A rental firm hires out small drones to farms, building sites and clinics that send samples, medicines and spare parts over a few kilometres. It needs a compact quadcopter delivery drone that carries one light parcel on a sling and shows the pilot a steady picture of the way ahead and of the drop point. Hirers land hard, leave the craft in wet grass and seldom report damage, so depot staff must be able to put it right between hires with hand tools.

The parcels already hang on slings that end in a welded steel ring, 12 mm outside and of 2 mm wire. The depots' chargers serve 14.8 V packs.

About 1,000 craft are wanted a year. The maker is a small industrial supplier that assembles by hand. Its tooling must stay simple: no mould with more than one sliding core, and no die-casting dies.

| Need | Target or limit |
|---|---|
| Class, motor to motor on the diagonal | 450 mm |
| Payload | 0.5 kg |
| Hover with payload | 12 min at about 240 W |
| Supply | 14.8 V nominal |
| Mass ready to fly, without payload | 1.6 kg at most |
| Transport case, propellers off | 400 x 400 x 130 mm |
| Camera view, craft level | from straight down to 20° above level |
| Picture held steady | through 30° of roll and 40° of turn, each way |
| Parcel | released by remote; stays on if power fails |
| Landing without parcel, level ground | 1 m/s, no damage |
| Weather | light rain, wet grass |
| Repair | arm or motor changed without soldering; battery changed without tools |

The designer's answer:

**1. What the craft must lift and survive**

I allow 1.37 kg for the craft. With the parcel it weighs 1.87 × 9.81 = 18.3 N, or 4.6 N a rotor. For control I want about twice that, so each arm is designed for 9 N at the motor.

A landing at 1 m/s brings ½ × 1.37 × 1² = 0.69 J, which the arms must absorb by bending. This turns out to be the harsher case.

**2. Rotors and battery**

The ideal hover power of four 229 mm (9 inch) propellers is about 124 W, so 240 W allows an overall efficiency of 52%. An 8 inch propeller would need 229/203 = 1.13 times the power and cost over a minute of flight. At 450 mm between opposite motors, neighbouring tips clear by 450/√2 − 229 = 89 mm.

Each propeller sits directly on a 2212 outrunner rated at 0.10 N m, 0.155 at peak. Even if all 60 W reached the shaft at an estimated 6,800 rpm, hover would take only 0.084 N m.

Twelve minutes at 240 W take 48 Wh. A four-cell 4,000 mAh pack holds 59 Wh, so 81% is used. A three-cell pack of that capacity holds 44 Wh and has the wrong voltage.

**3. Arms that can be changed**

A one-piece frame needs a mould for a 357 mm square, and one broken arm scraps it. Folding arms add play at the root, and the case doesn't call for them. I choose four fixed, identical arms, screwed on.

- **Section.** A plain open channel 31 mm wide and 8 deep, with 3 mm walls and a 2 mm floor, has a second moment of about 490 mm⁴. A bonded cover with flanges inside the walls raises this to about 1,200.
- **Stiffness.** At 9 GPa, 9 N on a lever of 172 mm bends the arm 9 × 172³/(3 × 9,000 × 1,200) = 1.4 mm. The open channel would bend 3.5 mm.
- **Material.** PBT-GF30 keeps its stiffness in damp air; polyamide softens.
- **Landing.** At the leg an arm gives 8.5 N/mm. Four arms absorb 0.69 J in 6.4 mm, with 54 N on each leg. The stress where the beam leaves its root is 54 × 131 × 4/1,200 = 24 MPa.
- **Root.** It is a column between deck and tray, 37.5 mm tall. The landing moment of 54 × 156 = 8.4 N m becomes a pair of 225 N forces between the two plates.

**4. Legs outside, battery inside**

A truss leg under each motor puts the feet 296 mm apart; skids under the 101 mm wide belly would tip far sooner. A screw up the hollow post holds each leg, so it changes alone.

The camera needs the height below the deck anyway, so the battery goes there too. On top it would add its 40 mm to the roof. It slides in from the tail onto foam, 2.5 mm above anything hard, and two hook-and-loop straps hold it. It sits 10 mm aft, against the weight of the camera at the nose.

**5. One plate for structure and current**

The deck is a 2 mm FR4 circuit board. It joins the arm roots, carries up to 60 A to the speed controller and takes that unit's heat through a gap pad. A separate metal plate would add a part and still need a power board. The flight controller stands above on silicone grommets.

**6. A parcel that can't pull itself free**

A hook on the servo's own arm would load it with 4.9 N × 9 mm = 44 N mm throughout the flight, and an electromagnet drops the parcel when power fails. I use a sliding bolt through the sling's ring, square to the load.

The bolt rubs on the ring above and on its guide below, which takes about 2 × 0.3 × 4.9 = 2.9 N. The servo's rated 60 N mm on a 9 mm crank gives at least 6.7 N. The 9 mm travel takes the tip from 5 mm past the ring's centre to 4 mm short of it. A funnel leads the ring in, and a closed bridge keeps it off the battery.

**7. A steady picture**

Holding the view while the craft turns takes three axes. Geared servos have play: 0.5° shifts the view 0.4 m at 50 m. Three direct-drive motors of 5 N mm rated and 10 peak have none.

- **Pitch and roll.** A brass half disc and the aluminium camera back balance the pitch motor. About 0.5 N mm should remain about the roll axis.
- **Yaw.** Some 72 g turn 7.6 mm ahead of the axis, so 1 g sideways asks 5.4 N mm: just over the rating, within the peak. Holding 30° of roll against wind asks half, 2.7 N mm.
- **Leads.** Three round leads of 1.2 mm need a 2.6 mm circle and pass a 3 mm lined shaft.
- **Mounting.** Four silicone dampers carry the unit. Two posts catch it on the deck after 1 mm.

**8. Wires and water**

Motor wires lie loose inside the arms and end in single plugs 3 mm across. These pass through the closed arm one by one, so a motor changes without solder. The canopy has no opening to the sky, its screws sit on sealing washers, and air leaves under the eaves. Arms and tray have drains.

**Making, at 1,000 craft a year**

- Arms and covers: PBT-GF30, injection moulded.
- Tray, motor collars, latch housing: PA6-GF30, moulded. The edges of the tray's side openings, where the core meets the cavity, lean at least 3°.
- Legs: PA6, moulded, with the one slide, up the post.
- Canopy: ASA. Gimbal mount, camera front and visor: PC. All moulded without slides.
- Feet: EPDM, press moulded. Battery pads: moulded foam.
- Gimbal links and camera back: 6061-T6, milled, which spares three dies. Cap rings: turned.
- Latch bolt: stainless sheet, laser cut and joggled. Counterweight: laser-cut brass. Side caps: die-cut ABS.
- Deck, flight controller, gimbal board: FR4 boards.
- Bought: motors, propellers, servo, battery, speed controller, camera module, radios, satellite receiver, compass, lamps, straps, gap pads, dampers, plugs, fasteners and an extension for each of the depots' slings.

**Assembly**

1. Melt the inserts into each arm. Fit lamp, collar and motor, lay the wires, bond and screw the cover, then fit leg and foot.
2. Fit standoffs, socket, radios and gimbal board to the deck, then screw on the arms.
3. Add gap pad, speed controller, motor plugs and flight controller.
4. Build the gimbal from the camera upward, threading each lead before its cup is capped. Hang it in the deck and fit the drop screws.
5. Fit servo, bolt, latch housing and pads to the tray, and screw it under the arms.
6. Slide in the battery and strap it. Fit the satellite receiver and compass inside the canopy, plug them in, close the canopy and spin on the propellers.

To change an arm, lift the canopy, pull the plugs and undo four screws above and two below.

**Check against the brief**

| Target | Verdict |
|---|---|
| 450 mm class | Met: 450 |
| Payload 0.5 kg | Hover met on paper: at most 0.084 N m of 0.10 rated. The 36 N wanted for control isn't shown: it could take 0.084 × 9/4.6 = 0.16 N m, over the 0.155 peak, so thrust and torque must be measured; if the motors fall short, stronger ones must go in |
| 12 min at 240 W | To be tested; uses 81% of the pack |
| A few kilometres | Not shown: power in forward flight and radio reach must be measured |
| 14.8 V | Met: four cells of 3.7 V |
| 1.6 kg | Met by estimate: 1.37 kg |
| Case | Met: 357 x 357 x 109 mm in 400 x 400 x 130 |
| Camera view | Met: 90° down, 25° up for 20° asked, 2° inside the stops |
| Steady picture | Range met: roll 35° for 30°, turn 45° for 40°; steadiness to be tested |
| Parcel | Remote release, and no load along the bolt; hold under vibration to be tested |
| 1 m/s landing | To be tested; the latch, 10.5 mm up, keeps at most 4 mm, less what the feet and arm roots give |
| Rain, wet grass | To be tested |
| Repair | Met, if spare motors are stocked with their plugs on; the leg comes off first to reach the motor's screws |

**What stays open**

- The arms' sideways vibration, estimated near 100 Hz, lies in the rotors' hover range. Propellers must be balanced, and depots must keep them so. A blade chipped during a hire could still shake an arm until it breaks and the craft falls, so the flight controller must land the craft on heavy shaking, which is still to be programmed. Its limit must still be found by test before release: the shaken arm has to last until the craft is down. If it doesn't, the arms need a wider waist.
- Motor bearings have only shields, and the gimbal is open to spray. Unless the rain test clears them, the motors need rubber-sealed bearings and the gimbal's windings a coating.
- The front dampers carry about 85% of the gimbal. If their sag, to be measured, nears the posts' 1 mm, firmer ones must go in.
- At 40° of turn a front leg stands some 18° from the picture's middle; the buyer must say whether it may show.
- The battery plug is the only isolator, and there is no stop button on the craft. Whether the depots need a switch or button is a question to the buyer.
- The hanging ring ends 4.4 mm above the ground, so the parcel must lie beside the craft at take-off, outside the propellers' sweep, which ends 225/√2 + 229/2 = 274 mm to the side. A short sling wouldn't reach that far, so every sling in the depots gets a 0.5 m extension: a cord with the same welded ring at one end and a loop at the other, which is hitched to the sling's ring and stays there. It is laid straight out between two rotors and drops with the parcel, so one for each craft would be gone after the first delivery. The extension isn't in the model yet, and the buyer has still to be asked for consent.

design.py (build123d, millimetres) builds the pieces and their assembly, and ends with product, the parts list, where each made piece names the folder of its shop programs. Its other words: bodies: what moves as one, the first standing still; joins: how the copies of a body hold; joints: a tree, each at 0 in the pose drawn; stops: copies that meet at the end of a range; loops: pins that close a linkage; cables: drawn only; order: each copy with the way it comes from, and how far; show: about six seconds of the product at work; along: threaded on before the wire is fixed; in_place: wound, tied or threaded where it sits; carries: the load of its use; yearly: how many are made in a year; spec: the ratings, loads, sizes and flows of such a product; drives: what moves each axis; tools: tool points with their payload; balances: it walks, flies, swims or balances. Part 1 of 3:

FILE: design.py
"""Compact delivery quadcopter of the 450 mm class. The nose points to -x, the feet stand on z = 0."""
import math

from build123d import *


DRAFT = 1  # degrees, on all mouldings
SLOPE = math.tan(math.radians(DRAFT))
SHUT_OFF = 3  # degrees, on the edges of openings where the core shuts on the cavity
M3_CLEAR = 3.3
INSERT_D, INSERT_L = 4, 5.7  # brass heat-set insert M3
TAP_PILOT, TAP_CLEAR, TAP_HEAD_ROOM = 1.75, 2.4, 4.6  # tapping screw 2.2
TAP_L, LONG_TAP_L = 6.5, 9.5
INSIDE_R = 0.6  # where a moulding's wall meets its floor

# Arm: x runs outward from the craft's centre
ARM_ANGLES = (45, 135, 225, 315)  # rear right, front right, front left, rear left
MOTOR_R = 225
ARM_LOW, ARM_TOP = 62.5, 70.5
ARM_IN, ARM_NECK, ARM_WAIST, ARM_END = 33, 85, 155, 220.5
ROOT_HALF, WAIST_HALF, END_HALF = 15.5, 12.3, 17
ARM_WALL, ARM_FLOOR, WEB_T = 3, 2, 2.5
TABLE_LOW = ARM_LOW + ARM_FLOOR  # underside of the root's inboard table
WEB_X, CHEEK_X, CHEEK_IN, FLARE_Z, FLARE_END, FLARE_R = 48, 57.3, 12, 43, 78, 21
ROOT_SCREW_IN, ROOT_SCREW_OUT, ROOT_SCREW_Y, ROOT_BOSS = 37.5, 53, 10.5, 8
COLUMN_SCREWS = [(ROOT_SCREW_OUT, s * ROOT_SCREW_Y) for s in (-1, 1)]
TABLE_SCREWS = [(ROOT_SCREW_IN, s * ROOT_SCREW_Y) for s in (-1, 1)]
PAD_D, PAD_LOW, PAD_ROOM = 38.5, 66.5, 29
MOTOR_HOLES = [(8, 0), (-8, 0), (0, 9.5), (0, -9.5)]  # M3 in crossed pairs, 16 and 19 apart
MOTOR_SEAT, SPOT_D = PAD_LOW + 0.4, 6  # the motor screws reach 3.2 into the motor's base
LAMP_SEAT, LAMP_D, LAMP_H = 7, 9, 2.5
ARM_EDGE_R, PAD_EDGE_R = 2, 0.8
DRAIN_X, DRAIN_L, DRAIN_W = 92, 8, 2.5
POST_BOSS_TOP = 68.4

# Arm cover: bonded into its rebate, it closes the beam into a box, and its flanges double the side walls. Arm and cover are of PBT, which keeps its stiffness in damp air.
# The rotors run through the arms' sideways mode, so the propellers are balanced.
COVER_T, COVER_IN, COVER_LEDGE, COVER_PLAY = 2, 58, 1.8, 0.15
FLANGE_T, FLANGE_LOW, FLANGE_END = 2.6, 65.1, 184
COVER_SCREWS = [(x, y) for x in (103, 190) for y in (-6.5, 6.5)]
COVER_SEAT, COVER_BOSS_Z, COVER_BOSS = 64.4, 66, 4.8
CROWN = [(78, 70.2), (92, 71.7), (108, 73), (132, 73.4), (156, 72.8), (170, 71.8), (182, 72.4), (193, 72.8), (206, 70.2)]
CROWN_FOOT, CROWN_FLAT = 10.3, 6.7  # half widths

# Motor collar
COLLAR_D, COLLAR_H, COLLAR_WALL, COLLAR_FLOOR = 32, 6.8, 1.6, 1.2
WIRE_ANGLE = 135  # where the phase wires leave the motor
MOTOR_Z = ARM_TOP + COLLAR_FLOOR

# Leg and foot
POST_X, POST_D, POST_BORE, POST_SEAT = 209.5, 11, 6.2, 59.5
FOOT_H, FOOT_STEM, FOOT_GRIP, FOOT_BARBS = 4, 6, 0.3, (1, 3.5)
BAR_T, BAR_W, BAR_EDGE_R, BRACE_T, BRACE_W, BRACE_BLEND = 3.3, 7.5, 1.2, 3.9, 3.6, 0.9
STRUT_TOP, KNEE, TOE = (239.5, PAD_LOW), (232.8, 41.5), (223.6, 5.8)
BRACE_TOP, BRACE_MID = (214, 60.4), (214, 35.5)
GUSSET_X, GUSSET_Z = 200, 50
TENON_X, TENON_L, TENON_W, TENON_H = 239, 2.8, 5, 3

# Tray
TRAY_LOW, TRAY_BAND, TRAY_TOP, TRAY_WALL = 14.5, 31, 33, 2  # the wall leans out up to the band, and stands upright along its rim
TRAY_FOOT = (53, 9, 40.5)  # corner's distance, corner's half width, side's distance
TRAY_RIM = (57.7, 14, 45)
TRAY_FLOOR = TRAY_LOW + TRAY_WALL
TRAY_SEAT, SCALLOP_R = 30.5, 3.4
DOOR_HALF, DOOR_SILL = 24.5, 18.5  # battery door in the tail
NOTCH_R = 14.5  # the roll motor sways in it on the gimbal's dampers
SWING_HALF, SWING_Z = 15, 28.5  # between the front screw seats the wall is lower, clear of the turning gimbal
VENTS = [(-32, 0, 22), (-18, 0, 20)]  # x, y, length across
VENT_W = 4
SIDE_VENT, SIDE_VENT_L, DRAINS = (-8, -25), 28, [(-31.5, -21), (-31.5, 21)]

# Battery: a short hard-case pack, 96 x 46.5. It lies on foam, 2.5 above all that is hard.
BATTERY_X, BATTERY_L, BATTERY_W, BATTERY_H, BATTERY_Z, BATTERY_R = 10, 96, 46.5, 40, 21, 2.5
BATTERY_FRONT, BATTERY_BACK, BATTERY_TOP = BATTERY_X - BATTERY_L / 2, BATTERY_X + BATTERY_L / 2, BATTERY_Z + BATTERY_H
STRAP_X, STRAP_W, STRAP_T, STRAP_SLOT = 19.5, 12, 1.2, 3
FOAM_PADS = [(x, y) for x in (-29.5, 21) for y in (-16.5, 16.5)] + [(21, 0)]  # their front ends; the rear row takes the strap's pull
FOAM_FLAT, FOAM_RAMP, FOAM_W, FOAM_T, FOAM_TOE = 12, 7, 12, 5, 2
FRONT_STOP_Y, FRONT_STOP_T, FRONT_STOP_TOP = 17, 2, 27
TAIL_STRAP_Y, EYE_SLOT = 16, 2.2
DECK_BAR, TRAY_BAR, TRAY_BAR_Z = (49.5, 53), (45.5, 48.5), (15, 17.3)  # the tail strap's two anchors

SERVO_X, SERVO_Y, SERVO_Z = -7.7, 32, 31.9
SERVO_EARS = (-8.6, 19.2)
SERVO_EAR_T = 2.5
CRANK_R, CRANK_SHUT, CRANK_OPEN = 9, -45, 17  # the angles count from +x
CRANK_SWING = CRANK_OPEN - CRANK_SHUT
PIN_X, YOKE_Y = SERVO_X + CRANK_R * math.cos(math.radians(CRANK_SHUT)), SERVO_Y + CRANK_R * math.sin(math.radians(CRANK_SHUT))
BOLT_TRAVEL = SERVO_Y + CRANK_R * math.sin(math.radians(CRANK_OPEN)) - YOKE_Y
BOLT_T, BOLT_W, BOLT_TIP, BOLT_R, BOLT_PLAY = 2, 3, -5, 1, 0.25
NOSE_END, NOSE_DROP, JOGGLE_ANGLE, JOGGLE_R = 3.5, 2.4, 35, 2  # the bolt's nose is joggled down into the housing, so that the ring stays under the bridge
JOGGLE_RUN, JOGGLE_LEAD = NOSE_DROP / math.tan(math.radians(JOGGLE_ANGLE)), (JOGGLE_R + BOLT_T / 2) * math.tan(math.radians(JOGGLE_ANGLE / 2))
JOGGLE_END = NOSE_END + JOGGLE_RUN + 2 * JOGGLE_LEAD
YOKE_L, YOKE_W, YOKE_SLOT_L, YOKE_SLOT_W = 9.6, 6.3, 5.6, 2.3
LATCH_X, LATCH_Y, LATCH_LOW, LATCH_WALL = (-14, 14), (-9.3, 39.3), 10.5, 1.5
LATCH_STEP, LID_X = 10.6, (-13.3, 6.5)  # where the housing's boss ends and its thin lid goes on
LATCH_SCREWS = [(x, y) for x in (-9.5, 9.5) for y in (-5.7, 7)]
LATCH_SCREW_D, LATCH_SCREW_L, LATCH_INSERT_D, LATCH_INSERT_L, LATCH_BOSS = 2, 6, 3, 4, 6
GUIDE_W, GUIDE_WALL = BOLT_W + 2 * BOLT_PLAY, 1.8
TUNNEL_Y, TUNNEL_TOP = (NOSE_END - 0.5, 20.5), 18.5  # the bolt's guide in the tray's floor
GROOVE_Y = (BOLT_TIP - 0.6, JOGGLE_END + BOLT_TRAVEL)  # its nose's guide in the housing
LATCH_SEAT = 12.2
# The sling ends in a welded steel ring of 12 outside and wire 2. A funnel leads it into a round seat under a closed bridge, which centres its eye on the bolt.
SLING_D, SLING_WIRE, SLING_PLAY = 12, 2, 0.5
SLING_W, BRIDGE_L, BRIDGE_T = SLING_WIRE + SLING_PLAY, 10, 1.3
FUNNEL_THROAT, FUNNEL_MOUTH = (10.6, SLING_W), (14.4, 3.5)
LATCH_POCKETS = [(x, y) for x in ((-6, -3.2), (3.2, 6)) for y in ((LATCH_Y[0] + LATCH_WALL, -3.2), (3.2, LATCH_STEP - LATCH_WALL))] + [(x, (-1.9, 3.2)) for x in ((-12.4, -8.6), (8.6, 12.4))]

# Deck and boards
DECK_T = 2
DECK_TOP = ARM_TOP + DECK_T
DECK_TAIL = 55
DECK_EDGE = [(DECK_TAIL, 25.5), (30.5, 50), (-30.5, 50), (-52, 28.5), (-73.7, 25.2), (-74.7, 12)]
DECK_BAY_R, LEAD_NOTCH_X, LEAD_NOTCH_W = 13.5, -43.5, 8  # round the gimbal's cup, and its leads' way behind it
WIRE_SLOT_X, WIRE_SLOT_L, WIRE_SLOT_W = 43.5, 9, 13.5  # an arm's leads rise through it
SIGNAL_SLOT_Y, SIGNAL_SLOT_L, SIGNAL_SLOT_W = 27, 10, 4.5
STACK = 30.5  # standard M3 square of flight boards
STACK_HOLES = [(x * STACK / 2, y * STACK / 2) for x in (-1, 1) for y in (-1, 1)]
BOARD_SIDE, BOARD_R, BOARD_T, BOARD_HOLE = 38.5, 4, 1.2, 3.2
SPACER_H, SHORT_SPACER_H, SPACER_D, SPACER_HOLE = 3, 2, 5.6, 4.2  # broaching standoffs, captive in their boards
NUT_H, ESC_T, STACK_SCREW_L = 2.4, 1.6, 25
GROMMET_D, GROMMET_NECK, GROMMET_T, SLEEVE_D = 7, 5, 2, 3.8  # as fitted: the sleeve sets the squeeze
GIMBAL_BOARD_Z = ARM_TOP - SHORT_SPACER_H - BOARD_T  # its parts and sockets face down, into the battery bay
ESC_Z = DECK_TOP + SPACER_H
NUT_Z = ESC_Z + ESC_T  # these nuts clamp the speed controller; above them the flight controller touches only its grommets
FLIGHT_BOARD_Z = NUT_Z + NUT_H + GROMMET_T
GAP_PAD, GAP_PAD_SQUEEZE = (22, 36), 0.3  # leads the speed controller's heat into the deck's copper
POWER_POSTS, POWER_POST_D, POWER_POST_HOLE = [(23.5, 5), (23.5, -5)], 7, 4.3
PHASE_X, PHASE_Y, PHASE_W, PHASE_H, PHASE_L, PHASE_PITCH = 12, 20.2, 12, 5.2, 8, 3.5  # the motors' sockets on the speed controller
BULLET_D, BULLET_L, BULLET_SLEEVE_D, BULLET_SLEEVE_L = 2, 5.5, 3, 5.5  # 2 mm bullet plugs: one by one they pass the collar's window, the closed arm and the deck
BULLET_SLIT = 0.2
USB_Y, USB_NOTCH_W, USB_NOTCH_TOP = -16, 13, 73.2  # micro-B service socket under the deck's tail
SOCKET_X, SOCKET_L, SOCKET_W, SOCKET_H, SOCKET_PITCH = 38, 18, 16, 8.4, 7.2  # XT60
SOCKET_PINS, SOCKET_PIN_HOLE = [(SOCKET_X + 1.2, s * SOCKET_PITCH / 2) for s in (-1, 1)], 2.7
PILLARS, PILLAR_H = [(-28, -9), (-28, 9), (24, -17.5), (24, 17.5)], 20
LAMP_PLUG, OUTLET, FLIGHT_SUPPLY, SERVICE_PLUG = (10, 43), (10, 34), (-27, 0), (0, 43)  # sockets on the deck
EDGE_PLUG, TOP_PLUG = 5.5, (15.75, 4.2)  # sockets on the stacked boards, either side of an edge's middle
RECEIVER, RECEIVER_SIZE = (-5, -38), (14, 8, 9.5)
VIDEO, VIDEO_SIZE = (0, 41.5), (24, 12, 8)
GNSS_X, GNSS_Z, GNSS_T = 29.5, 88.5, 1
GNSS_SCREWS = [(32, -10.5), (32, 10.5)]
COMPASS_X, COMPASS_SIDE, COMPASS_T = -34, 8, 2.5  # under the brow, far from the battery's current

# Canopy: closed against rain. Air comes in round the gimbal and leaves downward, through the gap between the eaves and the deck.
CANOPY_LOW, EAVE_Z, ROOF_Z, CANOPY_WALL = 70.8, 72.7, 97.5, 1.5
CANOPY_HALF, CANOPY_CORNER, ROOF_HALF = 53, 32, 25
ROOF_FRONT, ROOF_REAR = -17, 29  # ends of the side facet's top edge
TAIL_X, ROOF_TAIL = 58, 39
NOSE_X, NOSE_HALF, NOSE_Z = -75.5, 27, 76.5
NOSE_TIP = (-76.5, 13.5)
BROW_X, BROW_HALF = -39, 12
NOSE_ROOT = (-53, 31, 75.5)
CANOPY_EDGE_R = 2
WELL_D, SEAL_D, SEAL_T = 7.4, 7, 0.5  # screw wells in the roof, each sealed by a washer

# Gimbal
YAW_X, PITCH_X, ROLL_Z = -60, -77.5, 40
YAW_RANGE, ROLL_RANGE, PITCH_RANGE = (-47, 47), (-37, 37), (-92, 27)  # from stop to stop; the controller keeps 2 degrees inside
MOUNT_Z, MOUNT_T, EAR_R = 64, 1.5, 5.5
DAMPERS, DAMPER_NECK, DAMPER_D = [(-70, -20), (-70, 20), (-46, -14), (-46, 14)], 5, 9
DROP_POSTS, DROP_POST_D, DROP_HOLE, DROP_WASHER, DROP_TOP = [(-61, -20.3), (-61, 20.3)], 4.4, 7, 9, DECK_TOP + 1  # catch the gimbal after 1 mm
YAW_LUG_AT, YAW_LUG_D, YAW_LUG_L = 11, 3, 3
GM_D, GM_BODY, GM_L, GM_SHAFT, GM_SHAFT_L, GM_FLAT, GM_BORE, GM_PCD = 19, 7.5, 8, 6, 4, 2.5, 3.4, 13
GM_HOLES = [(GM_PCD / 2 * math.cos(math.radians(a)), GM_PCD / 2 * math.sin(math.radians(a))) for a in (60, 180, 300)]
GM_BASE = 2  # the part of the motor that stands still
YAW_PILOT_D, YAW_PILOT_L = 19.2, 1.2  # centres the yaw motor in the mount
CUP_FOOT_R, CUP_MOUTH_R, POST_FOOT_R = 0.8, 2, 0.4  # blend the mount's cup and posts into its plate
CUP_D, CUP_FLOOR, CUP_BACK, CUP_RECESS, CUP_EYE = 21, 1.3, 5.5, 19, 4.5  # motor cup of both links
M16_CLEAR, LEAD_HOLE, LEAD_R = 1.8, 3, 7.5  # a motor's lead leaves its back through this hole
BUSH_BORE, BUSH_Z, BUSH_PROUD = 3, 0.5, 0.2  # lines each hollow shaft
WAY_W, WAY_FROM, NECK_WAY_TO, ELBOW_WAY_TO, ELBOW_WAY_DEPTH = 5, 8.5, 15.8, 12.7, 3  # the leads' ways behind the motors, from centre to centre
NECK_BUSH_BORE, NECK_BUSH_L = 4.2, 2.2  # lines the leads' window in the yaw link's neck
STOP_PIN_Y, STOP_PIN_Z, STOP_PIN_D, STOP_PIN_L, STOP_PIN_BACK, STOP_PIN_HOLE = -11.5, 4, 2, 12, 2.3, 2.05  # its rear end stops the roll, its front end the pitch
STOP_PLAY = 0.4
RING_D, RING_BORE, RING_SEAT, RING_DEPTH, RING_PROUD, RING_PRESS, RING_LEAD = 23.2, 18, 22, 1.6, 0.6, 0.05, 0.2
CAP_D, CAP_T = 20, 0.8
LINK_W, LINK_T, LINK_BLEND, LINK_CHAMFER = 14, 4, 6.5, 0.3
SET_SCREW, SET_SCREW_L = 2, 4
YAW_SEAT = MOUNT_Z + GM_BODY
YAW_ARM_TOP, YAW_ARM_FRONT, NECK_X = YAW_SEAT - GM_L, -70, -50.5
ROLL_SEAT, ROLL_CUP_D = -50, 25
ROLL_ARM_X, ROLL_ARM_SIDE, ELBOW_R = ROLL_SEAT - GM_L, -19.5, 4
BARREL_D, CAP_Y = 24, -21
PITCH_SEAT = CAP_Y + CUP_BACK
PITCH_MOUTH = PITCH_SEAT + GM_BASE  # the camera's skirt covers the rest of the pitch motor
STOP_PIN_ANGLE = math.degrees(math.atan2(STOP_PIN_Y, STOP_PIN_Z))  # in the roll motor's frame
ROLL_NOTCH, ROLL_NOTCH_DEPTH = [STOP_PIN_ANGLE + a for a in ROLL_RANGE], STOP_PIN_BACK + STOP_PLAY - (GM_L - GM_BODY)

# Camera: its origin lies on the pitch axis
SKIRT_Y, SHELL_IN, SHELL_DOME, SHELL_OUT, SHELL_WALL, SHELL_END_WALL = PITCH_MOUTH + 0.5, PITCH_SEAT + GM_L, 15.5, 21, 1.6, 3
LENS_Y, LENS_D, SENSOR_X, SENSOR_T = 6, 8, 1, 1
FIN_T, FIN_GAP, FIN_FLOOR = 1.2, 2, 5  # the aluminium back sheds the module's heat; its screws bear on the fins' floor
FIN_PITCH = FIN_T + FIN_GAP
FIN_GAPS = [LENS_Y + FIN_PITCH * (k + 0.5) for k in range(-4, 2)]
SENSOR_SCREWS = [(LENS_Y, -6.8), (LENS_Y, 6.8)]  # through the back and the sensor board
SHELL_SCREWS, SHELL_PILOT, PILOT_SEAT = [(LENS_Y - 3 * FIN_PITCH, s * 6.5) for s in (-1, 1)], 0.6, 4.2
SHELL_SLIT, SLIT_END = 0.3, LENS_Y - LENS_D / 2  # lets the screws draw the halves onto the shaft
SHAFT_SEAT_END, PITCH_NOTCH_DEPTH = SHELL_IN + GM_SHAFT_L + 0.5, STOP_PIN_Y + STOP_PIN_D / 2 + STOP_PLAY - SKIRT_Y
CHIP_SIDE, CHIP_TOP, CHIP_PAD_T, CHIP_PAD_SQUEEZE = 7, 3.2, 1, 0.2  # the module's processor and the gap pad on it
BACK_POCKETS, POCKET_R = [((-0.8, 12.8), 9.6, SENSOR_X + SENSOR_T), ((SHAFT_SEAT_END - 1, 11), 4, CHIP_TOP + CHIP_PAD_T - CHIP_PAD_SQUEEZE)], 2  # y, half height, depth: for the board, and for processor and lead
WEIGHT_Y, WEIGHT_R, WEIGHT_T, WEIGHT_CORNER = 12.2, 10.2, 4, 1  # half a disc: it balances the pitch motor about the roll axis, and the back about the pitch axis
WEIGHT_RIB_W, WEIGHT_RIB_H = 1.2, 1
VISOR_L, VISOR_H, VISOR_R, VISOR_SUNK, VISOR_T = 19, 17, 3, 0.5, 1
VISOR_END, VISOR_GATE_W = LENS_Y + VISOR_L / 2, 2.4  # the visor is gated at the dome's end
GATE_ROOM, GATE_POCKET_DEPTH = 0.8, 0.8  # a pocket in the shell takes that gate's stub

# Motor 2212 and propeller 9 x 5 inch
BELL_D, BELL_LOW, BELL_TOP, MOTOR_H, MOTOR_BASE_D, MOTOR_BASE_T = 27.5, 4, 18.8, 25, 25.6, 3.5
STATOR_D, STATOR_H, TUBE_D, MOTOR_SHAFT = 22, 12, 11, 4
MOTOR_BEARING_D, MOTOR_BEARING_W, MOTOR_BEARING_ZS = 9, 4, (1, 14)
STUD_D, STUD_L, PROP_SEAT_D = 6, 12, 12
HUB_D, HUB_H, HUB_SKIRT, BLADE_Z, PROP_PITCH = 15.5, 17.3, 6, 6, 127
BLADE = [(5, 9, 3.6), (14, 12, 3), (28, 22, 2.4), (45, 27, 2), (65, 24, 1.6), (85, 19, 1.3), (102, 14, 1), (111, 9, 0.8), (114.5, 4, 0.6)]  # radius, chord, thickness
BLADE_STEEPEST = 32
BLADE_ANGLES = (45, 15, 75, 155)
CLOCKWISE, ANTICLOCKWISE = (0, 2), (1, 3)


def peg(spots, d, z0, z1, plane=Plane.XY):
    """Drafted bosses or cored holes: d across at z0, widening toward z1."""
    way = plane.z_dir * (1 if z1 > z0 else -1)
    return [Solid.make_cone(d / 2, d / 2 + abs(z1 - z0) * SLOPE, abs(z1 - z0), Plane(plane.from_local_coords((x, y, z0)), x_dir=plane.x_dir, z_dir=way)) for x, y in spots]


def rod(spots, d, z0, z1, plane=Plane.XY):
    """Straight pins or holes from z0 up to z1."""
    return [Solid.make_cylinder(d / 2, z1 - z0, Plane(plane.from_local_coords((x, y, z0)), x_dir=plane.x_dir, z_dir=plane.z_dir)) for x, y in spots]


def turned(x, y, angle):
    c, s = math.cos(math.radians(angle)), math.sin(math.radians(angle))
    return x * c - y * s, x * s + y * c


def on_arms(spots):
    return [turned(x, y, a) for a in ARM_ANGLES for x, y in spots]


def box(x, y, z, mode=Mode.ADD):
    """A block between the given limits."""
    add(Solid.make_box(x[1] - x[0], y[1] - y[0], z[1] - z[0], Plane((x[0], y[0], z[0]))), mode=mode)


def slab(x, y, z, radius):
    """A rounded rectangle between the given limits, at height z."""
    with BuildSketch(Plane.XY.offset(z)) as plan:
        with Locations((sum(x) / 2, sum(y) / 2)):
            RectangleRounded(x[1] - x[0], y[1] - y[0], radius)
    return plan.sketch


def centred(middle, size):
    return middle - size / 2, middle + size / 2


PAD = [(MOTOR_R, 0)]
PAD_HOLES = [(MOTOR_R + x, y) for x, y in MOTOR_HOLES]
INNER_PAD_HOLE = min(PAD_HOLES)
ALONG_X = Plane.YZ  # its x, y and z are the craft's y, z and x


# ---------------------------------------------------------------- airframe

def arm_plan(inset, start, end, z):
    """The arm's waisted outline, set in from its outside."""
    root, waist, tip = ROOT_HALF - inset, WAIST_HALF - inset, END_HALF - inset
    with BuildSketch(Plane.XY.offset(z)) as plan:
        with BuildLine():
            Polyline((ARM_NECK, root), (start, root), (start, -root), (ARM_NECK, -root))
            for s in (-1, 1):
                ThreePointArc((ARM_NECK, s * root), (ARM_WAIST, s * waist), (ARM_END, s * tip))
            Line((ARM_END, -tip), (ARM_END, tip))
        make_face()
        if end < ARM_END:
            split(bisect_by=Plane.YZ.offset(end), keep=Keep.BOTTOM)
        fillet(plan.vertices().group_by(Axis.X)[0], 1.5)
    return plan.sketch


def make_arm():
    floor, channel_end = ARM_LOW + ARM_FLOOR, ARM_END - ARM_FLOOR
    lean = (ARM_TOP - TRAY_TOP) * SLOPE
    with BuildPart() as arm:
        extrude(arm_plan(0, ARM_IN, ARM_END, ARM_TOP), TRAY_TOP - ARM_TOP, taper=DRAFT)
        with BuildSketch(Plane.XZ):  # side view: table, column, flare, beam
            with BuildLine():
                Polyline((FLARE_END, ARM_LOW), (MOTOR_R, ARM_LOW), (MOTOR_R, ARM_TOP + 1), (0, ARM_TOP + 1), (0, TABLE_LOW), (WEB_X, TABLE_LOW),
                         (WEB_X + lean, TRAY_TOP), (CHEEK_X, TRAY_TOP), (CHEEK_X + lean / 2, FLARE_Z))
                RadiusArc((CHEEK_X + lean / 2, FLARE_Z), (FLARE_END, ARM_LOW), FLARE_R)
            make_face()
        extrude(amount=PAD_D, both=True, mode=Mode.INTERSECT)
        sides = [edge for edge in arm.edges() if abs(edge.center().Y) > CHEEK_IN and CHEEK_X < edge.center().X < ARM_END - 1 and edge.bounding_box().max.Z < ARM_LOW + 0.1]
        fillet(sides, ARM_EDGE_R)
        extrude(slab((WEB_X + WEB_T + lean / 2, ARM_NECK), (-CHEEK_IN, CHEEK_IN), ARM_LOW, 1), TRAY_TOP - ARM_LOW - 1, taper=-DRAFT, mode=Mode.SUBTRACT)  # between the cheeks
        with BuildSketch(Plane.XY.offset(TABLE_LOW)):  # the column's inner corners make way for the battery
            apex = DOOR_HALF * math.sqrt(2)
            Polygon((apex, 0), (apex + PAD_ROOM, PAD_ROOM), (0, PAD_ROOM), (0, -PAD_ROOM), (apex + PAD_ROOM, -PAD_ROOM), align=None)
        extrude(amount=TRAY_TOP - TABLE_LOW - 1, taper=-DRAFT, mode=Mode.SUBTRACT)
        with BuildPart() as pad:
            add(peg(PAD, PAD_D, PAD_LOW, ARM_TOP))
            fillet(pad.edges().filter_by(GeomType.CIRCLE), PAD_EDGE_R)

        # wire channel with the cover's rebate, and the pocket in the pad
        with BuildPart(mode=Mode.SUBTRACT) as channel:
            extrude(arm_plan(ARM_WALL, ARM_IN + WEB_T, channel_end, ARM_TOP), floor - ARM_TOP, taper=DRAFT)
            fillet(channel.edges().group_by(Axis.Z)[0], INSIDE_R)
        extrude(arm_plan(ARM_WALL - COVER_LEDGE, COVER_IN, channel_end, ARM_TOP), -COVER_T, mode=Mode.SUBTRACT)
        add(peg(PAD, PAD_ROOM, PAD_LOW + ARM_FLOOR, ARM_TOP), mode=Mode.SUBTRACT)

        # bosses
        add(peg(COLUMN_SCREWS, ROOT_BOSS, TRAY_TOP, ARM_LOW))
        add(peg(COLUMN_SCREWS, ROOT_BOSS, ARM_TOP, floor))
        add(peg(TABLE_SCREWS, ROOT_BOSS, ARM_TOP, TABLE_LOW))
        add(peg(COVER_SCREWS, ROOT_BOSS - 1, COVER_BOSS_Z, floor))
        add(peg([(POST_X, 0)], ROOT_BOSS, POST_BOSS_TOP, floor))
        add(peg([INNER_PAD_HOLE], 2 * SCALLOP_R + 3, PAD_LOW + ARM_FLOOR, floor))
        add(peg(PAD_HOLES, SPOT_D, ARM_TOP, PAD_LOW + ARM_FLOOR))

        # holes
        extrude(slab(centred(DRAIN_X, DRAIN_L), centred(0, DRAIN_W), floor, 1), -ARM_FLOOR, taper=-DRAFT, mode=Mode.SUBTRACT)
        extrude(slab((INNER_PAD_HOLE[0] - SCALLOP_R, MOTOR_R), centred(0, 2 * SCALLOP_R), PAD_LOW, 3), ARM_LOW - PAD_LOW, taper=-DRAFT, mode=Mode.SUBTRACT)  # room for a motor screw
        for holes in (rod(COLUMN_SCREWS + TABLE_SCREWS, INSERT_D, ARM_TOP - INSERT_L - 1, ARM_TOP),
                      rod(COLUMN_SCREWS + [(POST_X, 0)], INSERT_D, TRAY_TOP, TRAY_TOP + INSERT_L + 1),
                      peg(COLUMN_SCREWS, 3, TRAY_TOP + INSERT_L + 1, ARM_TOP - INSERT_L - 1),
                      rod([(POST_X, 0)], INSERT_D, ARM_LOW, POST_BOSS_TOP),
                      rod(PAD_HOLES, M3_CLEAR, PAD_LOW, ARM_TOP),
                      peg(PAD_HOLES, SPOT_D, MOTOR_SEAT, PAD_LOW),
                      rod(PAD, LAMP_SEAT, PAD_LOW, ARM_TOP),
                      rod(COVER_SCREWS, TAP_CLEAR, ARM_LOW, COVER_BOSS_Z),
                      peg(COVER_SCREWS, TAP_HEAD_ROOM, COVER_SEAT, ARM_LOW)):
            add(holes, mode=Mode.SUBTRACT)
        extrude(slab(centred(TENON_X, TENON_L + 0.3), centred(0, TENON_W + 0.3), PAD_LOW, 0.3), ARM_TOP - PAD_LOW, taper=-DRAFT, mode=Mode.SUBTRACT)  # mortise for the leg
    return arm.part


def crown(drop):
    """The ridge along the cover's back."""
    low, high = ARM_TOP - COVER_T, max(z for _, z in CROWN) + 0.2
    with BuildPart() as ridge:
        with BuildSketch(Plane.XZ):
            with BuildLine():
                Spline(*[(x, z - drop) for x, z in CROWN])
                Polyline((CROWN[0][0], CROWN[0][1] - drop), (CROWN[0][0], low + 0.5 - 2 * drop), (CROWN[-1][0], low + 0.5 - 2 * drop), (CROWN[-1][0], CROWN[-1][1] - drop))
            make_face()
        extrude(amount=CROWN_FOOT + 1, both=True)
        with BuildSketch(Plane.YZ):
            side = [(CROWN_FOOT - drop / 3, low - 2 * drop), (CROWN_FOOT - drop / 3, ARM_TOP - 0.3 - drop), (CROWN_FLAT - drop / 3, high - drop)]
            Polygon(*side, *[(-y, z) for y, z in side[::-1]], align=None)
        extrude(amount=MOTOR_R, mode=Mode.INTERSECT)
    return ridge.part


def cover_flanges():
    """They hang inside the arm's side walls, run up into the ridge, and step over the arm's screw bosses.."""
    outside, top, high = ARM_WALL + COVER_PLAY, ARM_TOP - COVER_PLAY, ARM_TOP + 2 * COVER_T
    with BuildPart() as flanges:
        add(crown(COVER_T / 2))
        split(bisect_by=Plane.XY.offset(ARM_TOP - COVER_T / 2))
        extrude(arm_plan(outside, COVER_IN + 1, ARM_END, top), FLANGE_LOW - top, taper=DRAFT)
        extrude(arm_plan(outside + FLANGE_T, ARM_IN, ARM_END, high), FLANGE_LOW - high, taper=-DRAFT, mode=Mode.SUBTRACT)
        split(bisect_by=Plane((FLANGE_END, 0, top), z_dir=(-1, 0, SLOPE)))
        box(centred(COVER_SCREWS[0][0], ROOT_BOSS), (-ROOT_HALF, ROOT_HALF), (ARM_LOW, COVER_BOSS_Z + 2 * COVER_PLAY), Mode.SUBTRACT)
    return flanges.part


def make_arm_cover():
    with BuildPart() as cover:
        extrude(arm_plan(ARM_WALL - COVER_LEDGE + COVER_PLAY, COVER_IN + COVER_PLAY, ARM_END - ARM_FLOOR - COVER_PLAY, ARM_TOP), -COVER_T)
        add(rod(PAD, COLLAR_D + 4 * COVER_PLAY, ARM_LOW, ARM_TOP), mode=Mode.SUBTRACT)  # it drops in past the collar, over the laid wires
        add(crown(0))
        add(crown(COVER_T), mode=Mode.SUBTRACT)
        add(cover_flanges())
        add(peg(COVER_SCREWS, COVER_BOSS, COVER_BOSS_Z, ARM_TOP + 0.7))
        add(rod(COVER_SCREWS, TAP_PILOT, COVER_BOSS_Z, COVER_SEAT + TAP_L + 0.6), mode=Mode.SUBTRACT)
    return cover.part


def make_motor_collar():
    with BuildPart() as collar:
        add(peg([(0, 0)], COLLAR_D, COLLAR_H, 0))
        chamfer(collar.edges().group_by(Axis.Z)[-1], 0.5)
        add(peg([(0, 0)], COLLAR_D - 2 * COLLAR_WALL, COLLAR_FLOOR, COLLAR_H), mode=Mode.SUBTRACT)
        fillet(collar.edges().filter_by(GeomType.CIRCLE).group_by(Axis.Z)[1], INSIDE_R)
        with BuildSketch():  # two spigot arcs that centre it in the pad
            Circle(PAD_ROOM / 2 - 0.15)
            Circle(PAD_ROOM / 2 - 1.35, mode=Mode.SUBTRACT)
            with Locations((COLLAR_D / 4 + 2, 0)):
                Rectangle(COLLAR_D / 2, COLLAR_D, mode=Mode.INTERSECT)
            Rectangle(COLLAR_D, 2 * TENON_W, mode=Mode.SUBTRACT)
        extrude(amount=-1.5)
        with BuildSketch():  # motor screws, shaft clip and wires
            with Locations(*MOTOR_HOLES):
                Circle(M3_CLEAR / 2)
            Circle(4)
            with Locations(turned(10.3, 0, WIRE_ANGLE)):
                RectangleRounded(6.4, 8, 2, rotation=WIRE_ANGLE)
        extrude(amount=COLLAR_FLOOR, mode=Mode.SUBTRACT)
    return collar.part


def truss(bars, blend=0):
    """Bars (node, node, thickness), blended in the windows between them, cut off under the pad and at the post's bore."""
    with BuildSketch(Plane.XZ) as side:
        for (x0, z0), (x1, z1), thickness in bars:
            with Locations(((x0 + x1) / 2, (z0 + z1) / 2)):
                SlotCenterToCenter(math.hypot(x1 - x0, z1 - z0), thickness, rotation=math.degrees(math.atan2(z1 - z0, x1 - x0)))
        if blend:
            with Locations((POST_X, TOE[1])):  # the blends run out inside the post
                Rectangle(POST_D - 1, BRACE_TOP[1] - TOE[1], align=(Align.CENTER, Align.MIN))
            crotch = side.vertices().sort_by_distance((KNEE[0], KNEE[1] + BRACE_T, 0))[0]
            fillet([crotch, *(v for window in side.face().inner_wires() for v in window.vertices())], blend)
        with Locations((MOTOR_R, PAD_LOW)):
            Rectangle(2 * PAD_D, PAD_D, align=(Align.CENTER, Align.MIN), mode=Mode.SUBTRACT)
        with Locations((POST_X + POST_BORE / 2 + 0.6, 0)):
            Rectangle(POST_D, 2 * PAD_LOW, align=(Align.MAX, Align.MIN), mode=Mode.SUBTRACT)
    return side.sketch


def make_leg():
    knee, toe, heel = (KNEE[0] - 0.6, KNEE[1]), (TOE[0] - 0.5, TOE[1] + 1), (POST_X, TOE[1])  # the braces end inside the strut
    braces = [(a, b, BRACE_T) for a, b in ((BRACE_TOP, knee), (knee, BRACE_MID), (BRACE_MID, toe))]
    rim = [(STRUT_TOP, TOE, BAR_T), (TOE, heel, BAR_T)]
    with BuildPart() as leg:
        extrude(truss(rim), BAR_W / 2, both=True, taper=DRAFT)
        flanks = [edge for edge in leg.edges() if abs(edge.center().Y) > BAR_W / 2 - 0.01 and edge.center().Z < PAD_LOW - 1 and edge.center().X > POST_X + POST_D / 2]
        fillet(flanks, BAR_EDGE_R)
        extrude(truss(braces + [(a, b, t - 0.6) for a, b, t in rim], BRACE_BLEND), BRACE_W / 2, both=True, taper=DRAFT)
        add(rod([(POST_X, 0)], POST_D, FOOT_H, ARM_LOW))
        with BuildSketch(Plane.XZ):
            Polygon((GUSSET_X, ARM_LOW), (GUSSET_X, ARM_LOW - 1), (POST_X - POST_D / 2 + 1, GUSSET_Z), (POST_X - POST_D / 2 + 1, ARM_LOW), align=None)
        extrude(amount=BAR_T / 2, both=True)
        box(centred(TENON_X, TENON_L), centred(0, TENON_W), (PAD_LOW - 0.5, PAD_LOW + TENON_H))
        with BuildSketch(Plane.XY.offset(POST_SEAT)):  # the screw goes up the hollow post
            with Locations((POST_X, 0)):
                Circle(POST_BORE / 2)
        extrude(amount=FOOT_H - POST_SEAT, taper=-DRAFT * 0.6, mode=Mode.SUBTRACT)
        add(rod([(POST_X, 0)], M3_CLEAR, POST_SEAT, ARM_LOW), mode=Mode.SUBTRACT)
    return leg.part


def make_foot():
    mouth = POST_BORE / 2 + (POST_SEAT - FOOT_H) * SLOPE * 0.6
    with BuildPart() as foot:
        with BuildSketch(Plane.XZ) as half:
            barbs = [(mouth + r, FOOT_H + z + rise) for z in FOOT_BARBS for r, rise in ((0, 0), (FOOT_GRIP, 0.3), (FOOT_GRIP, 0.8), (0, 1.8))]
            Polygon((0, 0), (POST_D / 2, 0), (POST_D / 2, FOOT_H), (mouth, FOOT_H), *barbs,
                    (mouth - 0.5, FOOT_H + FOOT_STEM), (1.7, FOOT_H + FOOT_STEM), (1.5, FOOT_H), (0, FOOT_H), align=None)
            fillet(half.vertices().group_by(Axis.Y)[0].sort_by(Axis.X)[-1], FOOT_H - 0.5)
        revolve(axis=Axis.Z)
    return foot.part


def tray_plan(z, inset):
    """Four short corners joined by four hollow sides."""
    part, inset = min((z - TRAY_LOW) / (TRAY_BAND - TRAY_LOW), 1), inset - max(z - TRAY_BAND, 0) * SLOPE
    corner, half, side = (a + (b - a) * part for a, b in zip(TRAY_FOOT, TRAY_RIM))
    corner, half, side = corner - inset, half - inset * 0.6, side - inset
    with BuildSketch(Plane.XY.offset(z)) as plan:
        with BuildLine():
            for a in ARM_ANGLES:
                Line(turned(corner, -half, a), turned(corner, half, a))
                ThreePointArc(turned(corner, half, a), turned(side, 0, a + 45), turned(corner, -half, a + 90))
        make_face()
    return plan.sketch


def tray_body(inset, top=TRAY_TOP):
    with BuildPart() as body:
        loft([tray_plan(z, inset) for z in (TRAY_LOW + inset, TRAY_BAND, top)], ruled=True)
    return body.part


def scallops(grow, top):
    """The eight recesses in which the screws rise into the arms' columns."""
    with BuildPart() as recesses:
        for a in ARM_ANGLES:
            for s in (-1, 1):
                near = ROOT_SCREW_Y - SCALLOP_R - grow
                plan = slab((ROOT_SCREW_OUT - SCALLOP_R - grow, ARM_NECK), sorted((s * near, s * PAD_ROOM)), top, SCALLOP_R + grow)
                extrude(Rot(0, 0, a) * plan, TRAY_LOW - 1 - top, taper=-DRAFT)
    return recesses.part


def tray_doors():
    """The battery's door in the tail, and the gimbal's room in the front wall."""
    with BuildPart() as doors:
        extrude(slab((TRAY_FOOT[2] - 5, ARM_NECK), (-DOOR_HALF, DOOR_HALF), DOOR_SILL, 1), TRAY_TOP - DOOR_SILL + 1, taper=-SHUT_OFF)
        extrude(tail_lug() - tray_plan(TRAY_BAR_Z[1], 0.2), DOOR_SILL - TRAY_BAR_Z[1], dir=(0, 0, 1), taper=-SHUT_OFF)  # the sill doesn't overhang the strap's anchor
        add(rod([(0, ROLL_Z)], 2 * NOTCH_R, -ARM_NECK, 5 - TRAY_FOOT[2], ALONG_X))
        extrude(Rot(0, 0, ARM_ANGLES[1]) * slab((SWING_HALF, ARM_NECK), (SWING_HALF, ARM_NECK), SWING_Z, 1), TRAY_TOP - SWING_Z + 1, taper=-SHUT_OFF)
    return doors.part


def tail_lug():
    """The plan of the tail strap's lower anchor."""
    return slab((TRAY_FOOT[2] - 0.5, TRAY_BAR[1]), centred(TAIL_STRAP_Y, STRAP_W + 4.6), TRAY_BAR_Z[1], 1)


def latch_rooms():
    """The ring's round seat under the bridge, and the bolt's tunnel. Both open downward.."""
    d = SLING_D + SLING_PLAY
    with BuildPart() as rooms:
        add(rod([(0, TUNNEL_TOP - BRIDGE_T - d / 2)], d, -SLING_W / 2, SLING_W / 2, Plane.XZ))
        split(bisect_by=Plane.XY.offset(TRAY_LOW))
        extrude(slab(centred(0, GUIDE_W), (TUNNEL_Y[0], YOKE_Y), TRAY_LOW, 0.5), BOLT_T + 1.5 * BOLT_PLAY)
    return rooms.part


def make_tray():
    ears = [(SERVO_X + x, SERVO_Y) for x in SERVO_EARS]
    with BuildPart() as room:
        add(tray_body(TRAY_WALL, TRAY_TOP + 1))
        fillet(room.edges().group_by(Axis.Z)[0], INSIDE_R)
        add(scallops(TRAY_WALL, TRAY_TOP + 2), mode=Mode.SUBTRACT)
    with BuildPart() as tray:
        add(tray_body(0))
        chamfer(tray.edges().group_by(Axis.Z)[0], 0.8)
        add(room.part, mode=Mode.SUBTRACT)
        add(scallops(0, TRAY_SEAT), mode=Mode.SUBTRACT)
        add(tray_doors(), mode=Mode.SUBTRACT)
        add(rod(on_arms(COLUMN_SCREWS), M3_CLEAR, TRAY_SEAT, TRAY_TOP), mode=Mode.SUBTRACT)
        add(peg(ears, 4.6, SERVO_Z - SERVO_EAR_T, TRAY_FLOOR))
        add(rod(ears, TAP_PILOT, SERVO_Z - LONG_TAP_L - 1, SERVO_Z), mode=Mode.SUBTRACT)
        add(peg(LATCH_SCREWS, LATCH_BOSS, TUNNEL_TOP, TRAY_FLOOR))
        with BuildPart() as stops:  # the tail strap draws the battery against them
            for s in (-1, 1):
                extrude(slab((-TRAY_RIM[0], BATTERY_FRONT - 0.2), centred(s * FRONT_STOP_Y, FRONT_STOP_T), FRONT_STOP_TOP, 0.5), TRAY_LOW - FRONT_STOP_TOP, taper=-DRAFT / 2)
            add(tray_body(TRAY_WALL / 2), mode=Mode.INTERSECT)
        extrude(tail_lug(), TRAY_BAR_Z[0] - TRAY_BAR_Z[1])
        extrude(slab((TRAY_BAR[0] - EYE_SLOT, TRAY_BAR[0]), centred(TAIL_STRAP_Y, STRAP_W + 1), TRAY_BAR_Z[1], 0.5), TRAY_BAR_Z[0] - TRAY_BAR_Z[1], mode=Mode.SUBTRACT)
        extrude(slab(centred(0, GUIDE_W + 2 * GUIDE_WALL), (0, TUNNEL_Y[1]), TRAY_FLOOR, 1), TUNNEL_TOP - TRAY_FLOOR)
        extrude(slab(centred(0, BRIDGE_L), centred(0, SLING_W + 2 * GUIDE_WALL), TRAY_FLOOR, 1), TUNNEL_TOP - TRAY_FLOOR)  # the bridge keeps the ring from the battery
        add(rod(LATCH_SCREWS, LATCH_INSERT_D, TRAY_LOW, TUNNEL_TOP), mode=Mode.SUBTRACT)
        add(latch_rooms(), mode=Mode.SUBTRACT)
        with BuildSketch(Plane.XY.offset(TRAY_LOW)):  # slots in the belly
            for x, y, length in VENTS:
                with Locations((x, y)):
                    SlotOverall(length, VENT_W, rotation=90)
            with Locations(SIDE_VENT):
                SlotOverall(SIDE_VENT_L, VENT_W)
            with Locations(*DRAINS):
                Circle(VENT_W / 2 - 0.5)
            with Locations(*[(STRAP_X, s * ((BATTERY_W + STRAP_SLOT) / 2 - 0.1)) for s in (-1, 1)]):
                RectangleRounded(STRAP_W + 1.5, STRAP_SLOT, 0.6)
            add(slab((LID_X[0] + 1.3, YOKE_L / 2 + BOLT_PLAY), centred(YOKE_Y + BOLT_TRAVEL / 2, YOKE_W + BOLT_TRAVEL + 2 * BOLT_PLAY), 0, 0.5))  # the yoke's room, whose ends stop the bolt
            with Locations((0, YOKE_Y - YOKE_W / 2)):
                RectangleRounded(BOLT_W + 2 * BOLT_R + BOLT_PLAY, 2 * BOLT_R + 2 * BOLT_PLAY, 0.5)
        extrude(amount=TRAY_WALL, mode=Mode.SUBTRACT)
    return tray.part


def facet(a, b, c, wall):
    """Cuts off what lies outside the plane through three corners, on both sides of the canopy."""
    for s in (1, -1):
        p, q, r = (Vector(x, s * y, z) for x, y, z in (a, b, c))
        out = (q - p).cross(r - p).normalized()
        out = out if out.Z > 0 else -out
        split(bisect_by=Plane(p - out * wall, z_dir=out), keep=Keep.BOTTOM)
        if abs(out.Y) < 1e-6:
            break

def canopy_body(wall):
    """The faceted dome and its nose; with a wall, the room inside."""
    low, eave = CANOPY_LOW - bool(wall), (CANOPY_CORNER, CANOPY_HALF, EAVE_Z)
    flank = (ROOF_FRONT, NOSE_HALF + (NOSE_ROOT[1] - NOSE_HALF) * (ROOF_FRONT - NOSE_X) / (NOSE_ROOT[0] - NOSE_X))

    def prism(half_plan):
        with BuildSketch(Plane.XY.offset(low)) as plan:
            Polygon(*half_plan, *[(x, -y) for x, y in half_plan[::-1]], align=None)
            if wall:
                offset(amount=-wall, kind=Kind.INTERSECTION)
        extrude(plan.sketch, ROOF_Z - wall - low, taper=2 * DRAFT)

    def blend(body):
        fillet([edge for edge in body.edges() if edge.bounding_box().max.Z > low + 0.1], CANOPY_EDGE_R - wall)

    with BuildPart() as nose:
        prism([flank, (NOSE_X, NOSE_HALF), NOSE_TIP])
        facet((NOSE_X, 0, NOSE_Z), (NOSE_X, 1, NOSE_Z), (BROW_X, 0, ROOF_Z), wall)
        facet((NOSE_X, NOSE_HALF, NOSE_Z), (BROW_X, BROW_HALF, ROOF_Z), NOSE_ROOT, wall)
        blend(nose)
    with BuildPart() as dome:
        diagonal = CANOPY_HALF + CANOPY_CORNER
        prism([(TAIL_X, diagonal - TAIL_X), (CANOPY_CORNER, CANOPY_HALF), (-CANOPY_CORNER, CANOPY_HALF), (-TAIL_X, diagonal - TAIL_X)])
        facet(eave, (0, CANOPY_HALF, EAVE_Z), (0, ROOF_HALF, ROOF_Z), wall)
        facet(eave, (CANOPY_HALF, CANOPY_CORNER, EAVE_Z), (ROOF_REAR, ROOF_HALF, ROOF_Z), wall)
        facet((-CANOPY_CORNER, CANOPY_HALF, EAVE_Z), (-CANOPY_HALF, CANOPY_CORNER, EAVE_Z), (ROOF_FRONT, ROOF_HALF, ROOF_Z), wall)
        for s in (-1, 1):
            facet((s * TAIL_X, 0, EAVE_Z), (s * TAIL_X, 1, EAVE_Z), (s * ROOF_TAIL - min(s, 0) * 5, 0, ROOF_Z), wall)
        blend(dome)
        add(nose.part)
    return dome.part


def make_canopy():
    seat = DECK_TOP + PILLAR_H
    with BuildPart() as fittings:  # screw wells and the satellite receiver's bosses
        add(peg(PILLARS, WELL_D + 2 * CANOPY_WALL, seat, ROOF_Z))
        add(peg(GNSS_SCREWS, 4.6, GNSS_Z + GNSS_T, ROOF_Z))
        add(canopy_body(CANOPY_WALL / 2), mode=Mode.INTERSECT)
    with BuildPart() as canopy:
        add(canopy_body(0))
        add(canopy_body(CANOPY_WALL), mode=Mode.SUBTRACT)
        add(fittings.part)
        add(peg(PILLARS, WELL_D, seat + CANOPY_WALL, ROOF_Z), mode=Mode.SUBTRACT)
        add(rod(PILLARS, M3_CLEAR, seat, seat + CANOPY_WALL), mode=Mode.SUBTRACT)
        add(rod(GNSS_SCREWS, TAP_PILOT, GNSS_Z, GNSS_Z + TAP_L + 0.7), mode=Mode.SUBTRACT)
        box((DECK_TAIL, TAIL_X + 1), centred(USB_Y, USB_NOTCH_W), (ARM_TOP, USB_NOTCH_TOP), Mode.SUBTRACT)  # room for a USB plug
    return canopy.part


def make_battery_pad():
    with BuildPart() as pad:  # the pack rides up its ramp from the door's sill
        extrude(slab((0, FOAM_FLAT + FOAM_RAMP), centred(0, FOAM_W), 0, 2), FOAM_T, taper=2 * DRAFT)
        split(bisect_by=Plane((FOAM_FLAT, 0, FOAM_T), z_dir=(FOAM_T - FOAM_TOE, 0, FOAM_RAMP)), keep=Keep.BOTTOM)
    return pad.part


# ---------------------------------------------------------------- cargo latch

def make_latch_housing():
    with BuildPart() as housing:
        extrude(slab(LATCH_X, (LATCH_Y[0], LATCH_STEP), TRAY_LOW, 3), LATCH_LOW - TRAY_LOW, taper=2 * DRAFT)
        extrude(slab(LID_X, (0, LATCH_Y[1]), TRAY_LOW, 3), -LATCH_WALL)  # the bolt slides on this lid
        extrude(slab(centred(0, GUIDE_W + 2 * LATCH_WALL), (0, GROOVE_Y[1] + LATCH_WALL), TRAY_LOW, 2), LATCH_LOW - TRAY_LOW, taper=2 * DRAFT)
        extrude(slab(centred(0, GUIDE_W), GROOVE_Y, TRAY_LOW, 0.5), -NOSE_DROP, mode=Mode.SUBTRACT)  # its floor carries the nose on both sides of the ring
        for x, y in LATCH_POCKETS:  # cored between the screws
            extrude(slab(x, y, LATCH_LOW + LATCH_WALL, 1), TRAY_LOW - LATCH_LOW, mode=Mode.SUBTRACT)
        loft([slab(centred(0, length), centred(0, width), z, 0.5) for (length, width), z in ((FUNNEL_MOUTH, LATCH_LOW), (FUNNEL_THROAT, TRAY_LOW))], mode=Mode.SUBTRACT)
        add(peg(LATCH_SCREWS, TAP_HEAD_ROOM, LATCH_SEAT, LATCH_LOW), mode=Mode.SUBTRACT)
        add(rod(LATCH_SCREWS, TAP_CLEAR, LATCH_SEAT, TRAY_LOW), mode=Mode.SUBTRACT)
    return housing.part


def make_latch_bolt():
    tip, low, lean = BOLT_TIP - YOKE_Y - 1, NOSE_END + JOGGLE_LEAD - YOKE_Y, BOLT_T / 2 * math.tan(math.radians(JOGGLE_ANGLE / 2))
    with BuildPart() as bolt:
        with BuildSketch(Plane.XY.offset(-NOSE_DROP)) as plan:
            Rectangle(YOKE_L, YOKE_W)
            Rectangle(BOLT_W, YOKE_Y - BOLT_TIP, align=(Align.CENTER, Align.MAX))
            fillet(plan.vertices(), BOLT_R)
            SlotOverall(YOKE_SLOT_L, YOKE_SLOT_W, mode=Mode.SUBTRACT)
        extrude(amount=BOLT_T + NOSE_DROP)
        with BuildSketch(ALONG_X) as side:
            under = [(low + lean, -NOSE_DROP), (low + JOGGLE_RUN + lean, 0)]
            over = [(low + JOGGLE_RUN - lean, BOLT_T), (low - lean, BOLT_T - NOSE_DROP)]
            Polygon((tip, -NOSE_DROP), *under, (YOKE_W, 0), (YOKE_W, BOLT_T), *over, (tip, BOLT_T - NOSE_DROP), align=None)
            for corner, radius in zip(under + over, (JOGGLE_R + BOLT_T, JOGGLE_R) * 2):
                fillet(side.vertices().sort_by_distance(corner)[0], radius)
        extrude(amount=YOKE_L, both=True, mode=Mode.INTERSECT)
    return bolt.part


# ---------------------------------------------------------------- circuit boards

def make_deck():
    with BuildPart() as deck:
        with BuildSketch() as plan:
            Polygon(*DECK_EDGE, *[(x, -y) for x, y in DECK_EDGE[::-1]], align=None)
            with Locations((YAW_X - DECK_BAY_R, 0)):
                SlotCenterToCenter(2 * DECK_BAY_R, 2 * DECK_BAY_R, mode=Mode.SUBTRACT)
            fillet([v for v in plan.vertices() if abs(v.X - YAW_X) > 0.1], 2)
            add(slab((YAW_X, LEAD_NOTCH_X), centred(0, LEAD_NOTCH_W), 0, 2), mode=Mode.SUBTRACT)
            for x in ((DECK_BAR[0] - EYE_SLOT, DECK_BAR[0]), (DECK_BAR[1], DECK_TAIL + 2)):
                add(slab(x, centred(TAIL_STRAP_Y, STRAP_W + 2), 0, 1), mode=Mode.SUBTRACT)
            with PolarLocations(WIRE_SLOT_X, 4, ARM_ANGLES[0]):
                RectangleRounded(WIRE_SLOT_L, WIRE_SLOT_W, 2, mode=Mode.SUBTRACT)
            with Locations((0, -SIGNAL_SLOT_Y), (0, SIGNAL_SLOT_Y)):
                RectangleRounded(SIGNAL_SLOT_L, SIGNAL_SLOT_W, 2, mode=Mode.SUBTRACT)
            for spots, d in ((on_arms(COLUMN_SCREWS + TABLE_SCREWS) + PILLARS, BOARD_HOLE), (STACK_HOLES, SPACER_HOLE), (DAMPERS, DAMPER_NECK), (DROP_POSTS, DROP_HOLE),
                             (POWER_POSTS, POWER_POST_HOLE), (SOCKET_PINS, SOCKET_PIN_HOLE)):
                with Locations(*spots):
                    Circle(d / 2, mode=Mode.SUBTRACT)
        extrude(amount=DECK_T)
    return deck.part


def stack_board(hole):
    with BuildPart() as board:
        with BuildSketch():
            RectangleRounded(BOARD_SIDE, BOARD_SIDE, BOARD_R)
            with Locations(*STACK_HOLES):
                Circle(hole / 2, mode=Mode.SUBTRACT)
        extrude(amount=BOARD_T)
    return board.part


def make_flight_controller():
    return stack_board(GROMMET_NECK)


def make_gimbal_board():
    return stack_board(SPACER_HOLE)


# ---------------------------------------------------------------- gimbal

# Each motor's seat: z along its shaft, x toward its leads' way
YAW_MOTOR = Plane((YAW_X, 0, YAW_SEAT), x_dir=(1, 0, 0), z_dir=(0, 0, -1))
ROLL_MOTOR = Plane((ROLL_SEAT, 0, ROLL_Z), x_dir=(0, 0, 1), z_dir=(-1, 0, 0))
PITCH_MOTOR = Plane((PITCH_X, PITCH_SEAT, ROLL_Z), x_dir=(1, 0, 0), z_dir=(0, 1, 0))


def round_edge(piece, spot, z):
    """The circular edge about a spot, at height z."""
    return min(piece.edges().filter_by(GeomType.CIRCLE), key=lambda edge: (edge.arc_center - (*spot, z)).length)


def make_gimbal_mount():
    with BuildPart() as mount:
        with BuildSketch(Plane.XY.offset(MOUNT_Z)):
            Polygon(*[DAMPERS[k] for k in (0, 2, 3, 1)], align=None)
            offset(amount=EAR_R)
            with Locations(*DAMPERS):
                Circle(DAMPER_NECK / 2, mode=Mode.SUBTRACT)
        extrude(amount=MOUNT_T)
        add(peg([(YAW_X, 0)], CUP_D + 2, YAW_SEAT + CUP_FLOOR, MOUNT_Z + MOUNT_T))  # the yaw motor's cup
        fillet(round_edge(mount, (YAW_X, 0), MOUNT_Z + MOUNT_T), CUP_FOOT_R)
        add(peg([(YAW_X, 0)], CUP_D - 0.8, YAW_SEAT - YAW_PILOT_L, MOUNT_Z), mode=Mode.SUBTRACT)
        fillet(round_edge(mount, (YAW_X, 0), MOUNT_Z), CUP_MOUTH_R)
        add(rod([(0, 0)], YAW_PILOT_D, 0, YAW_PILOT_L, YAW_MOTOR), mode=Mode.SUBTRACT)
        add(rod(GM_HOLES, M16_CLEAR, -CUP_FLOOR, 0, YAW_MOTOR), mode=Mode.SUBTRACT)
        add(rod([(0, 0)], CUP_EYE, -CUP_FLOOR, 0, YAW_MOTOR), mode=Mode.SUBTRACT)
        add(rod([(LEAD_R, 0)], LEAD_HOLE, -CUP_FLOOR, 0, YAW_MOTOR), mode=Mode.SUBTRACT)
        lugs = [turned(YAW_LUG_AT, math.copysign(LINK_W + YAW_LUG_D, a) / 2 + math.copysign(YAW_LUG_L * SLOPE, a), a) for a in YAW_RANGE]  # the yaw link's sides meet them
        add(peg([(YAW_X + x, y) for x, y in lugs], YAW_LUG_D, MOUNT_Z - YAW_LUG_L, MOUNT_Z))
        add(peg(DROP_POSTS, DROP_POST_D, DROP_TOP, MOUNT_Z + MOUNT_T))
        fillet([round_edge(mount, spot, MOUNT_Z + MOUNT_T) for spot in DROP_POSTS], POST_FOOT_R)
        add(rod(DROP_POSTS, TAP_PILOT + 0.1, DROP_TOP - TAP_L - 1, DROP_TOP), mode=Mode.SUBTRACT)
    return mount.part


def motor_cup(seat):
    """Hollows a link's barrel: the motor's pocket, and behind its floor the room for screws, leads, cap and ring.."""
    for holes in (rod([(0, 0)], CUP_D, 0, GM_BODY, seat),
                  rod([(0, 0)], CUP_RECESS, -CUP_BACK, -CUP_FLOOR, seat),
                  rod([(0, 0)], RING_SEAT, -CUP_BACK, RING_DEPTH - CUP_BACK, seat),
                  rod([(0, 0)], CUP_EYE, -CUP_FLOOR, 0, seat),
                  rod(GM_HOLES, M16_CLEAR, -CUP_FLOOR, 0, seat)):
        add(holes, mode=Mode.SUBTRACT)


def lead_way(seat, reach, z0, z1):
    """Cuts a slot for the leads, from a cup's recess outward along the link.."""
    with BuildSketch(seat.offset(z0)) as way:
        with Locations(((WAY_FROM + reach) / 2, 0)):
            SlotCenterToCenter(reach - WAY_FROM, WAY_W)
    extrude(way.sketch, z1 - z0, mode=Mode.SUBTRACT)


def stop_notch(angles, first, last, inner, outer):
    """Corners of the room that the stop pin sweeps: its two flanks, which lie first and last beside the radii at these angles."""
    return [turned(inner, first, angles[0]), turned(outer, first, angles[0]), turned(outer, 0, sum(angles) / 2), turned(outer, last, angles[1]), turned(inner, last, angles[1])]


def link_plan(d, reach):
    """A link seen along its motor: a barrel of diameter d that blends into an arm."""
    with BuildSketch() as plan:
        Circle(d / 2)
        Rectangle(reach, LINK_W, align=(Align.MIN, Align.CENTER))
        fillet([v for v in plan.vertices() if 0 < v.X < reach - 1], LINK_BLEND)
    return plan.sketch
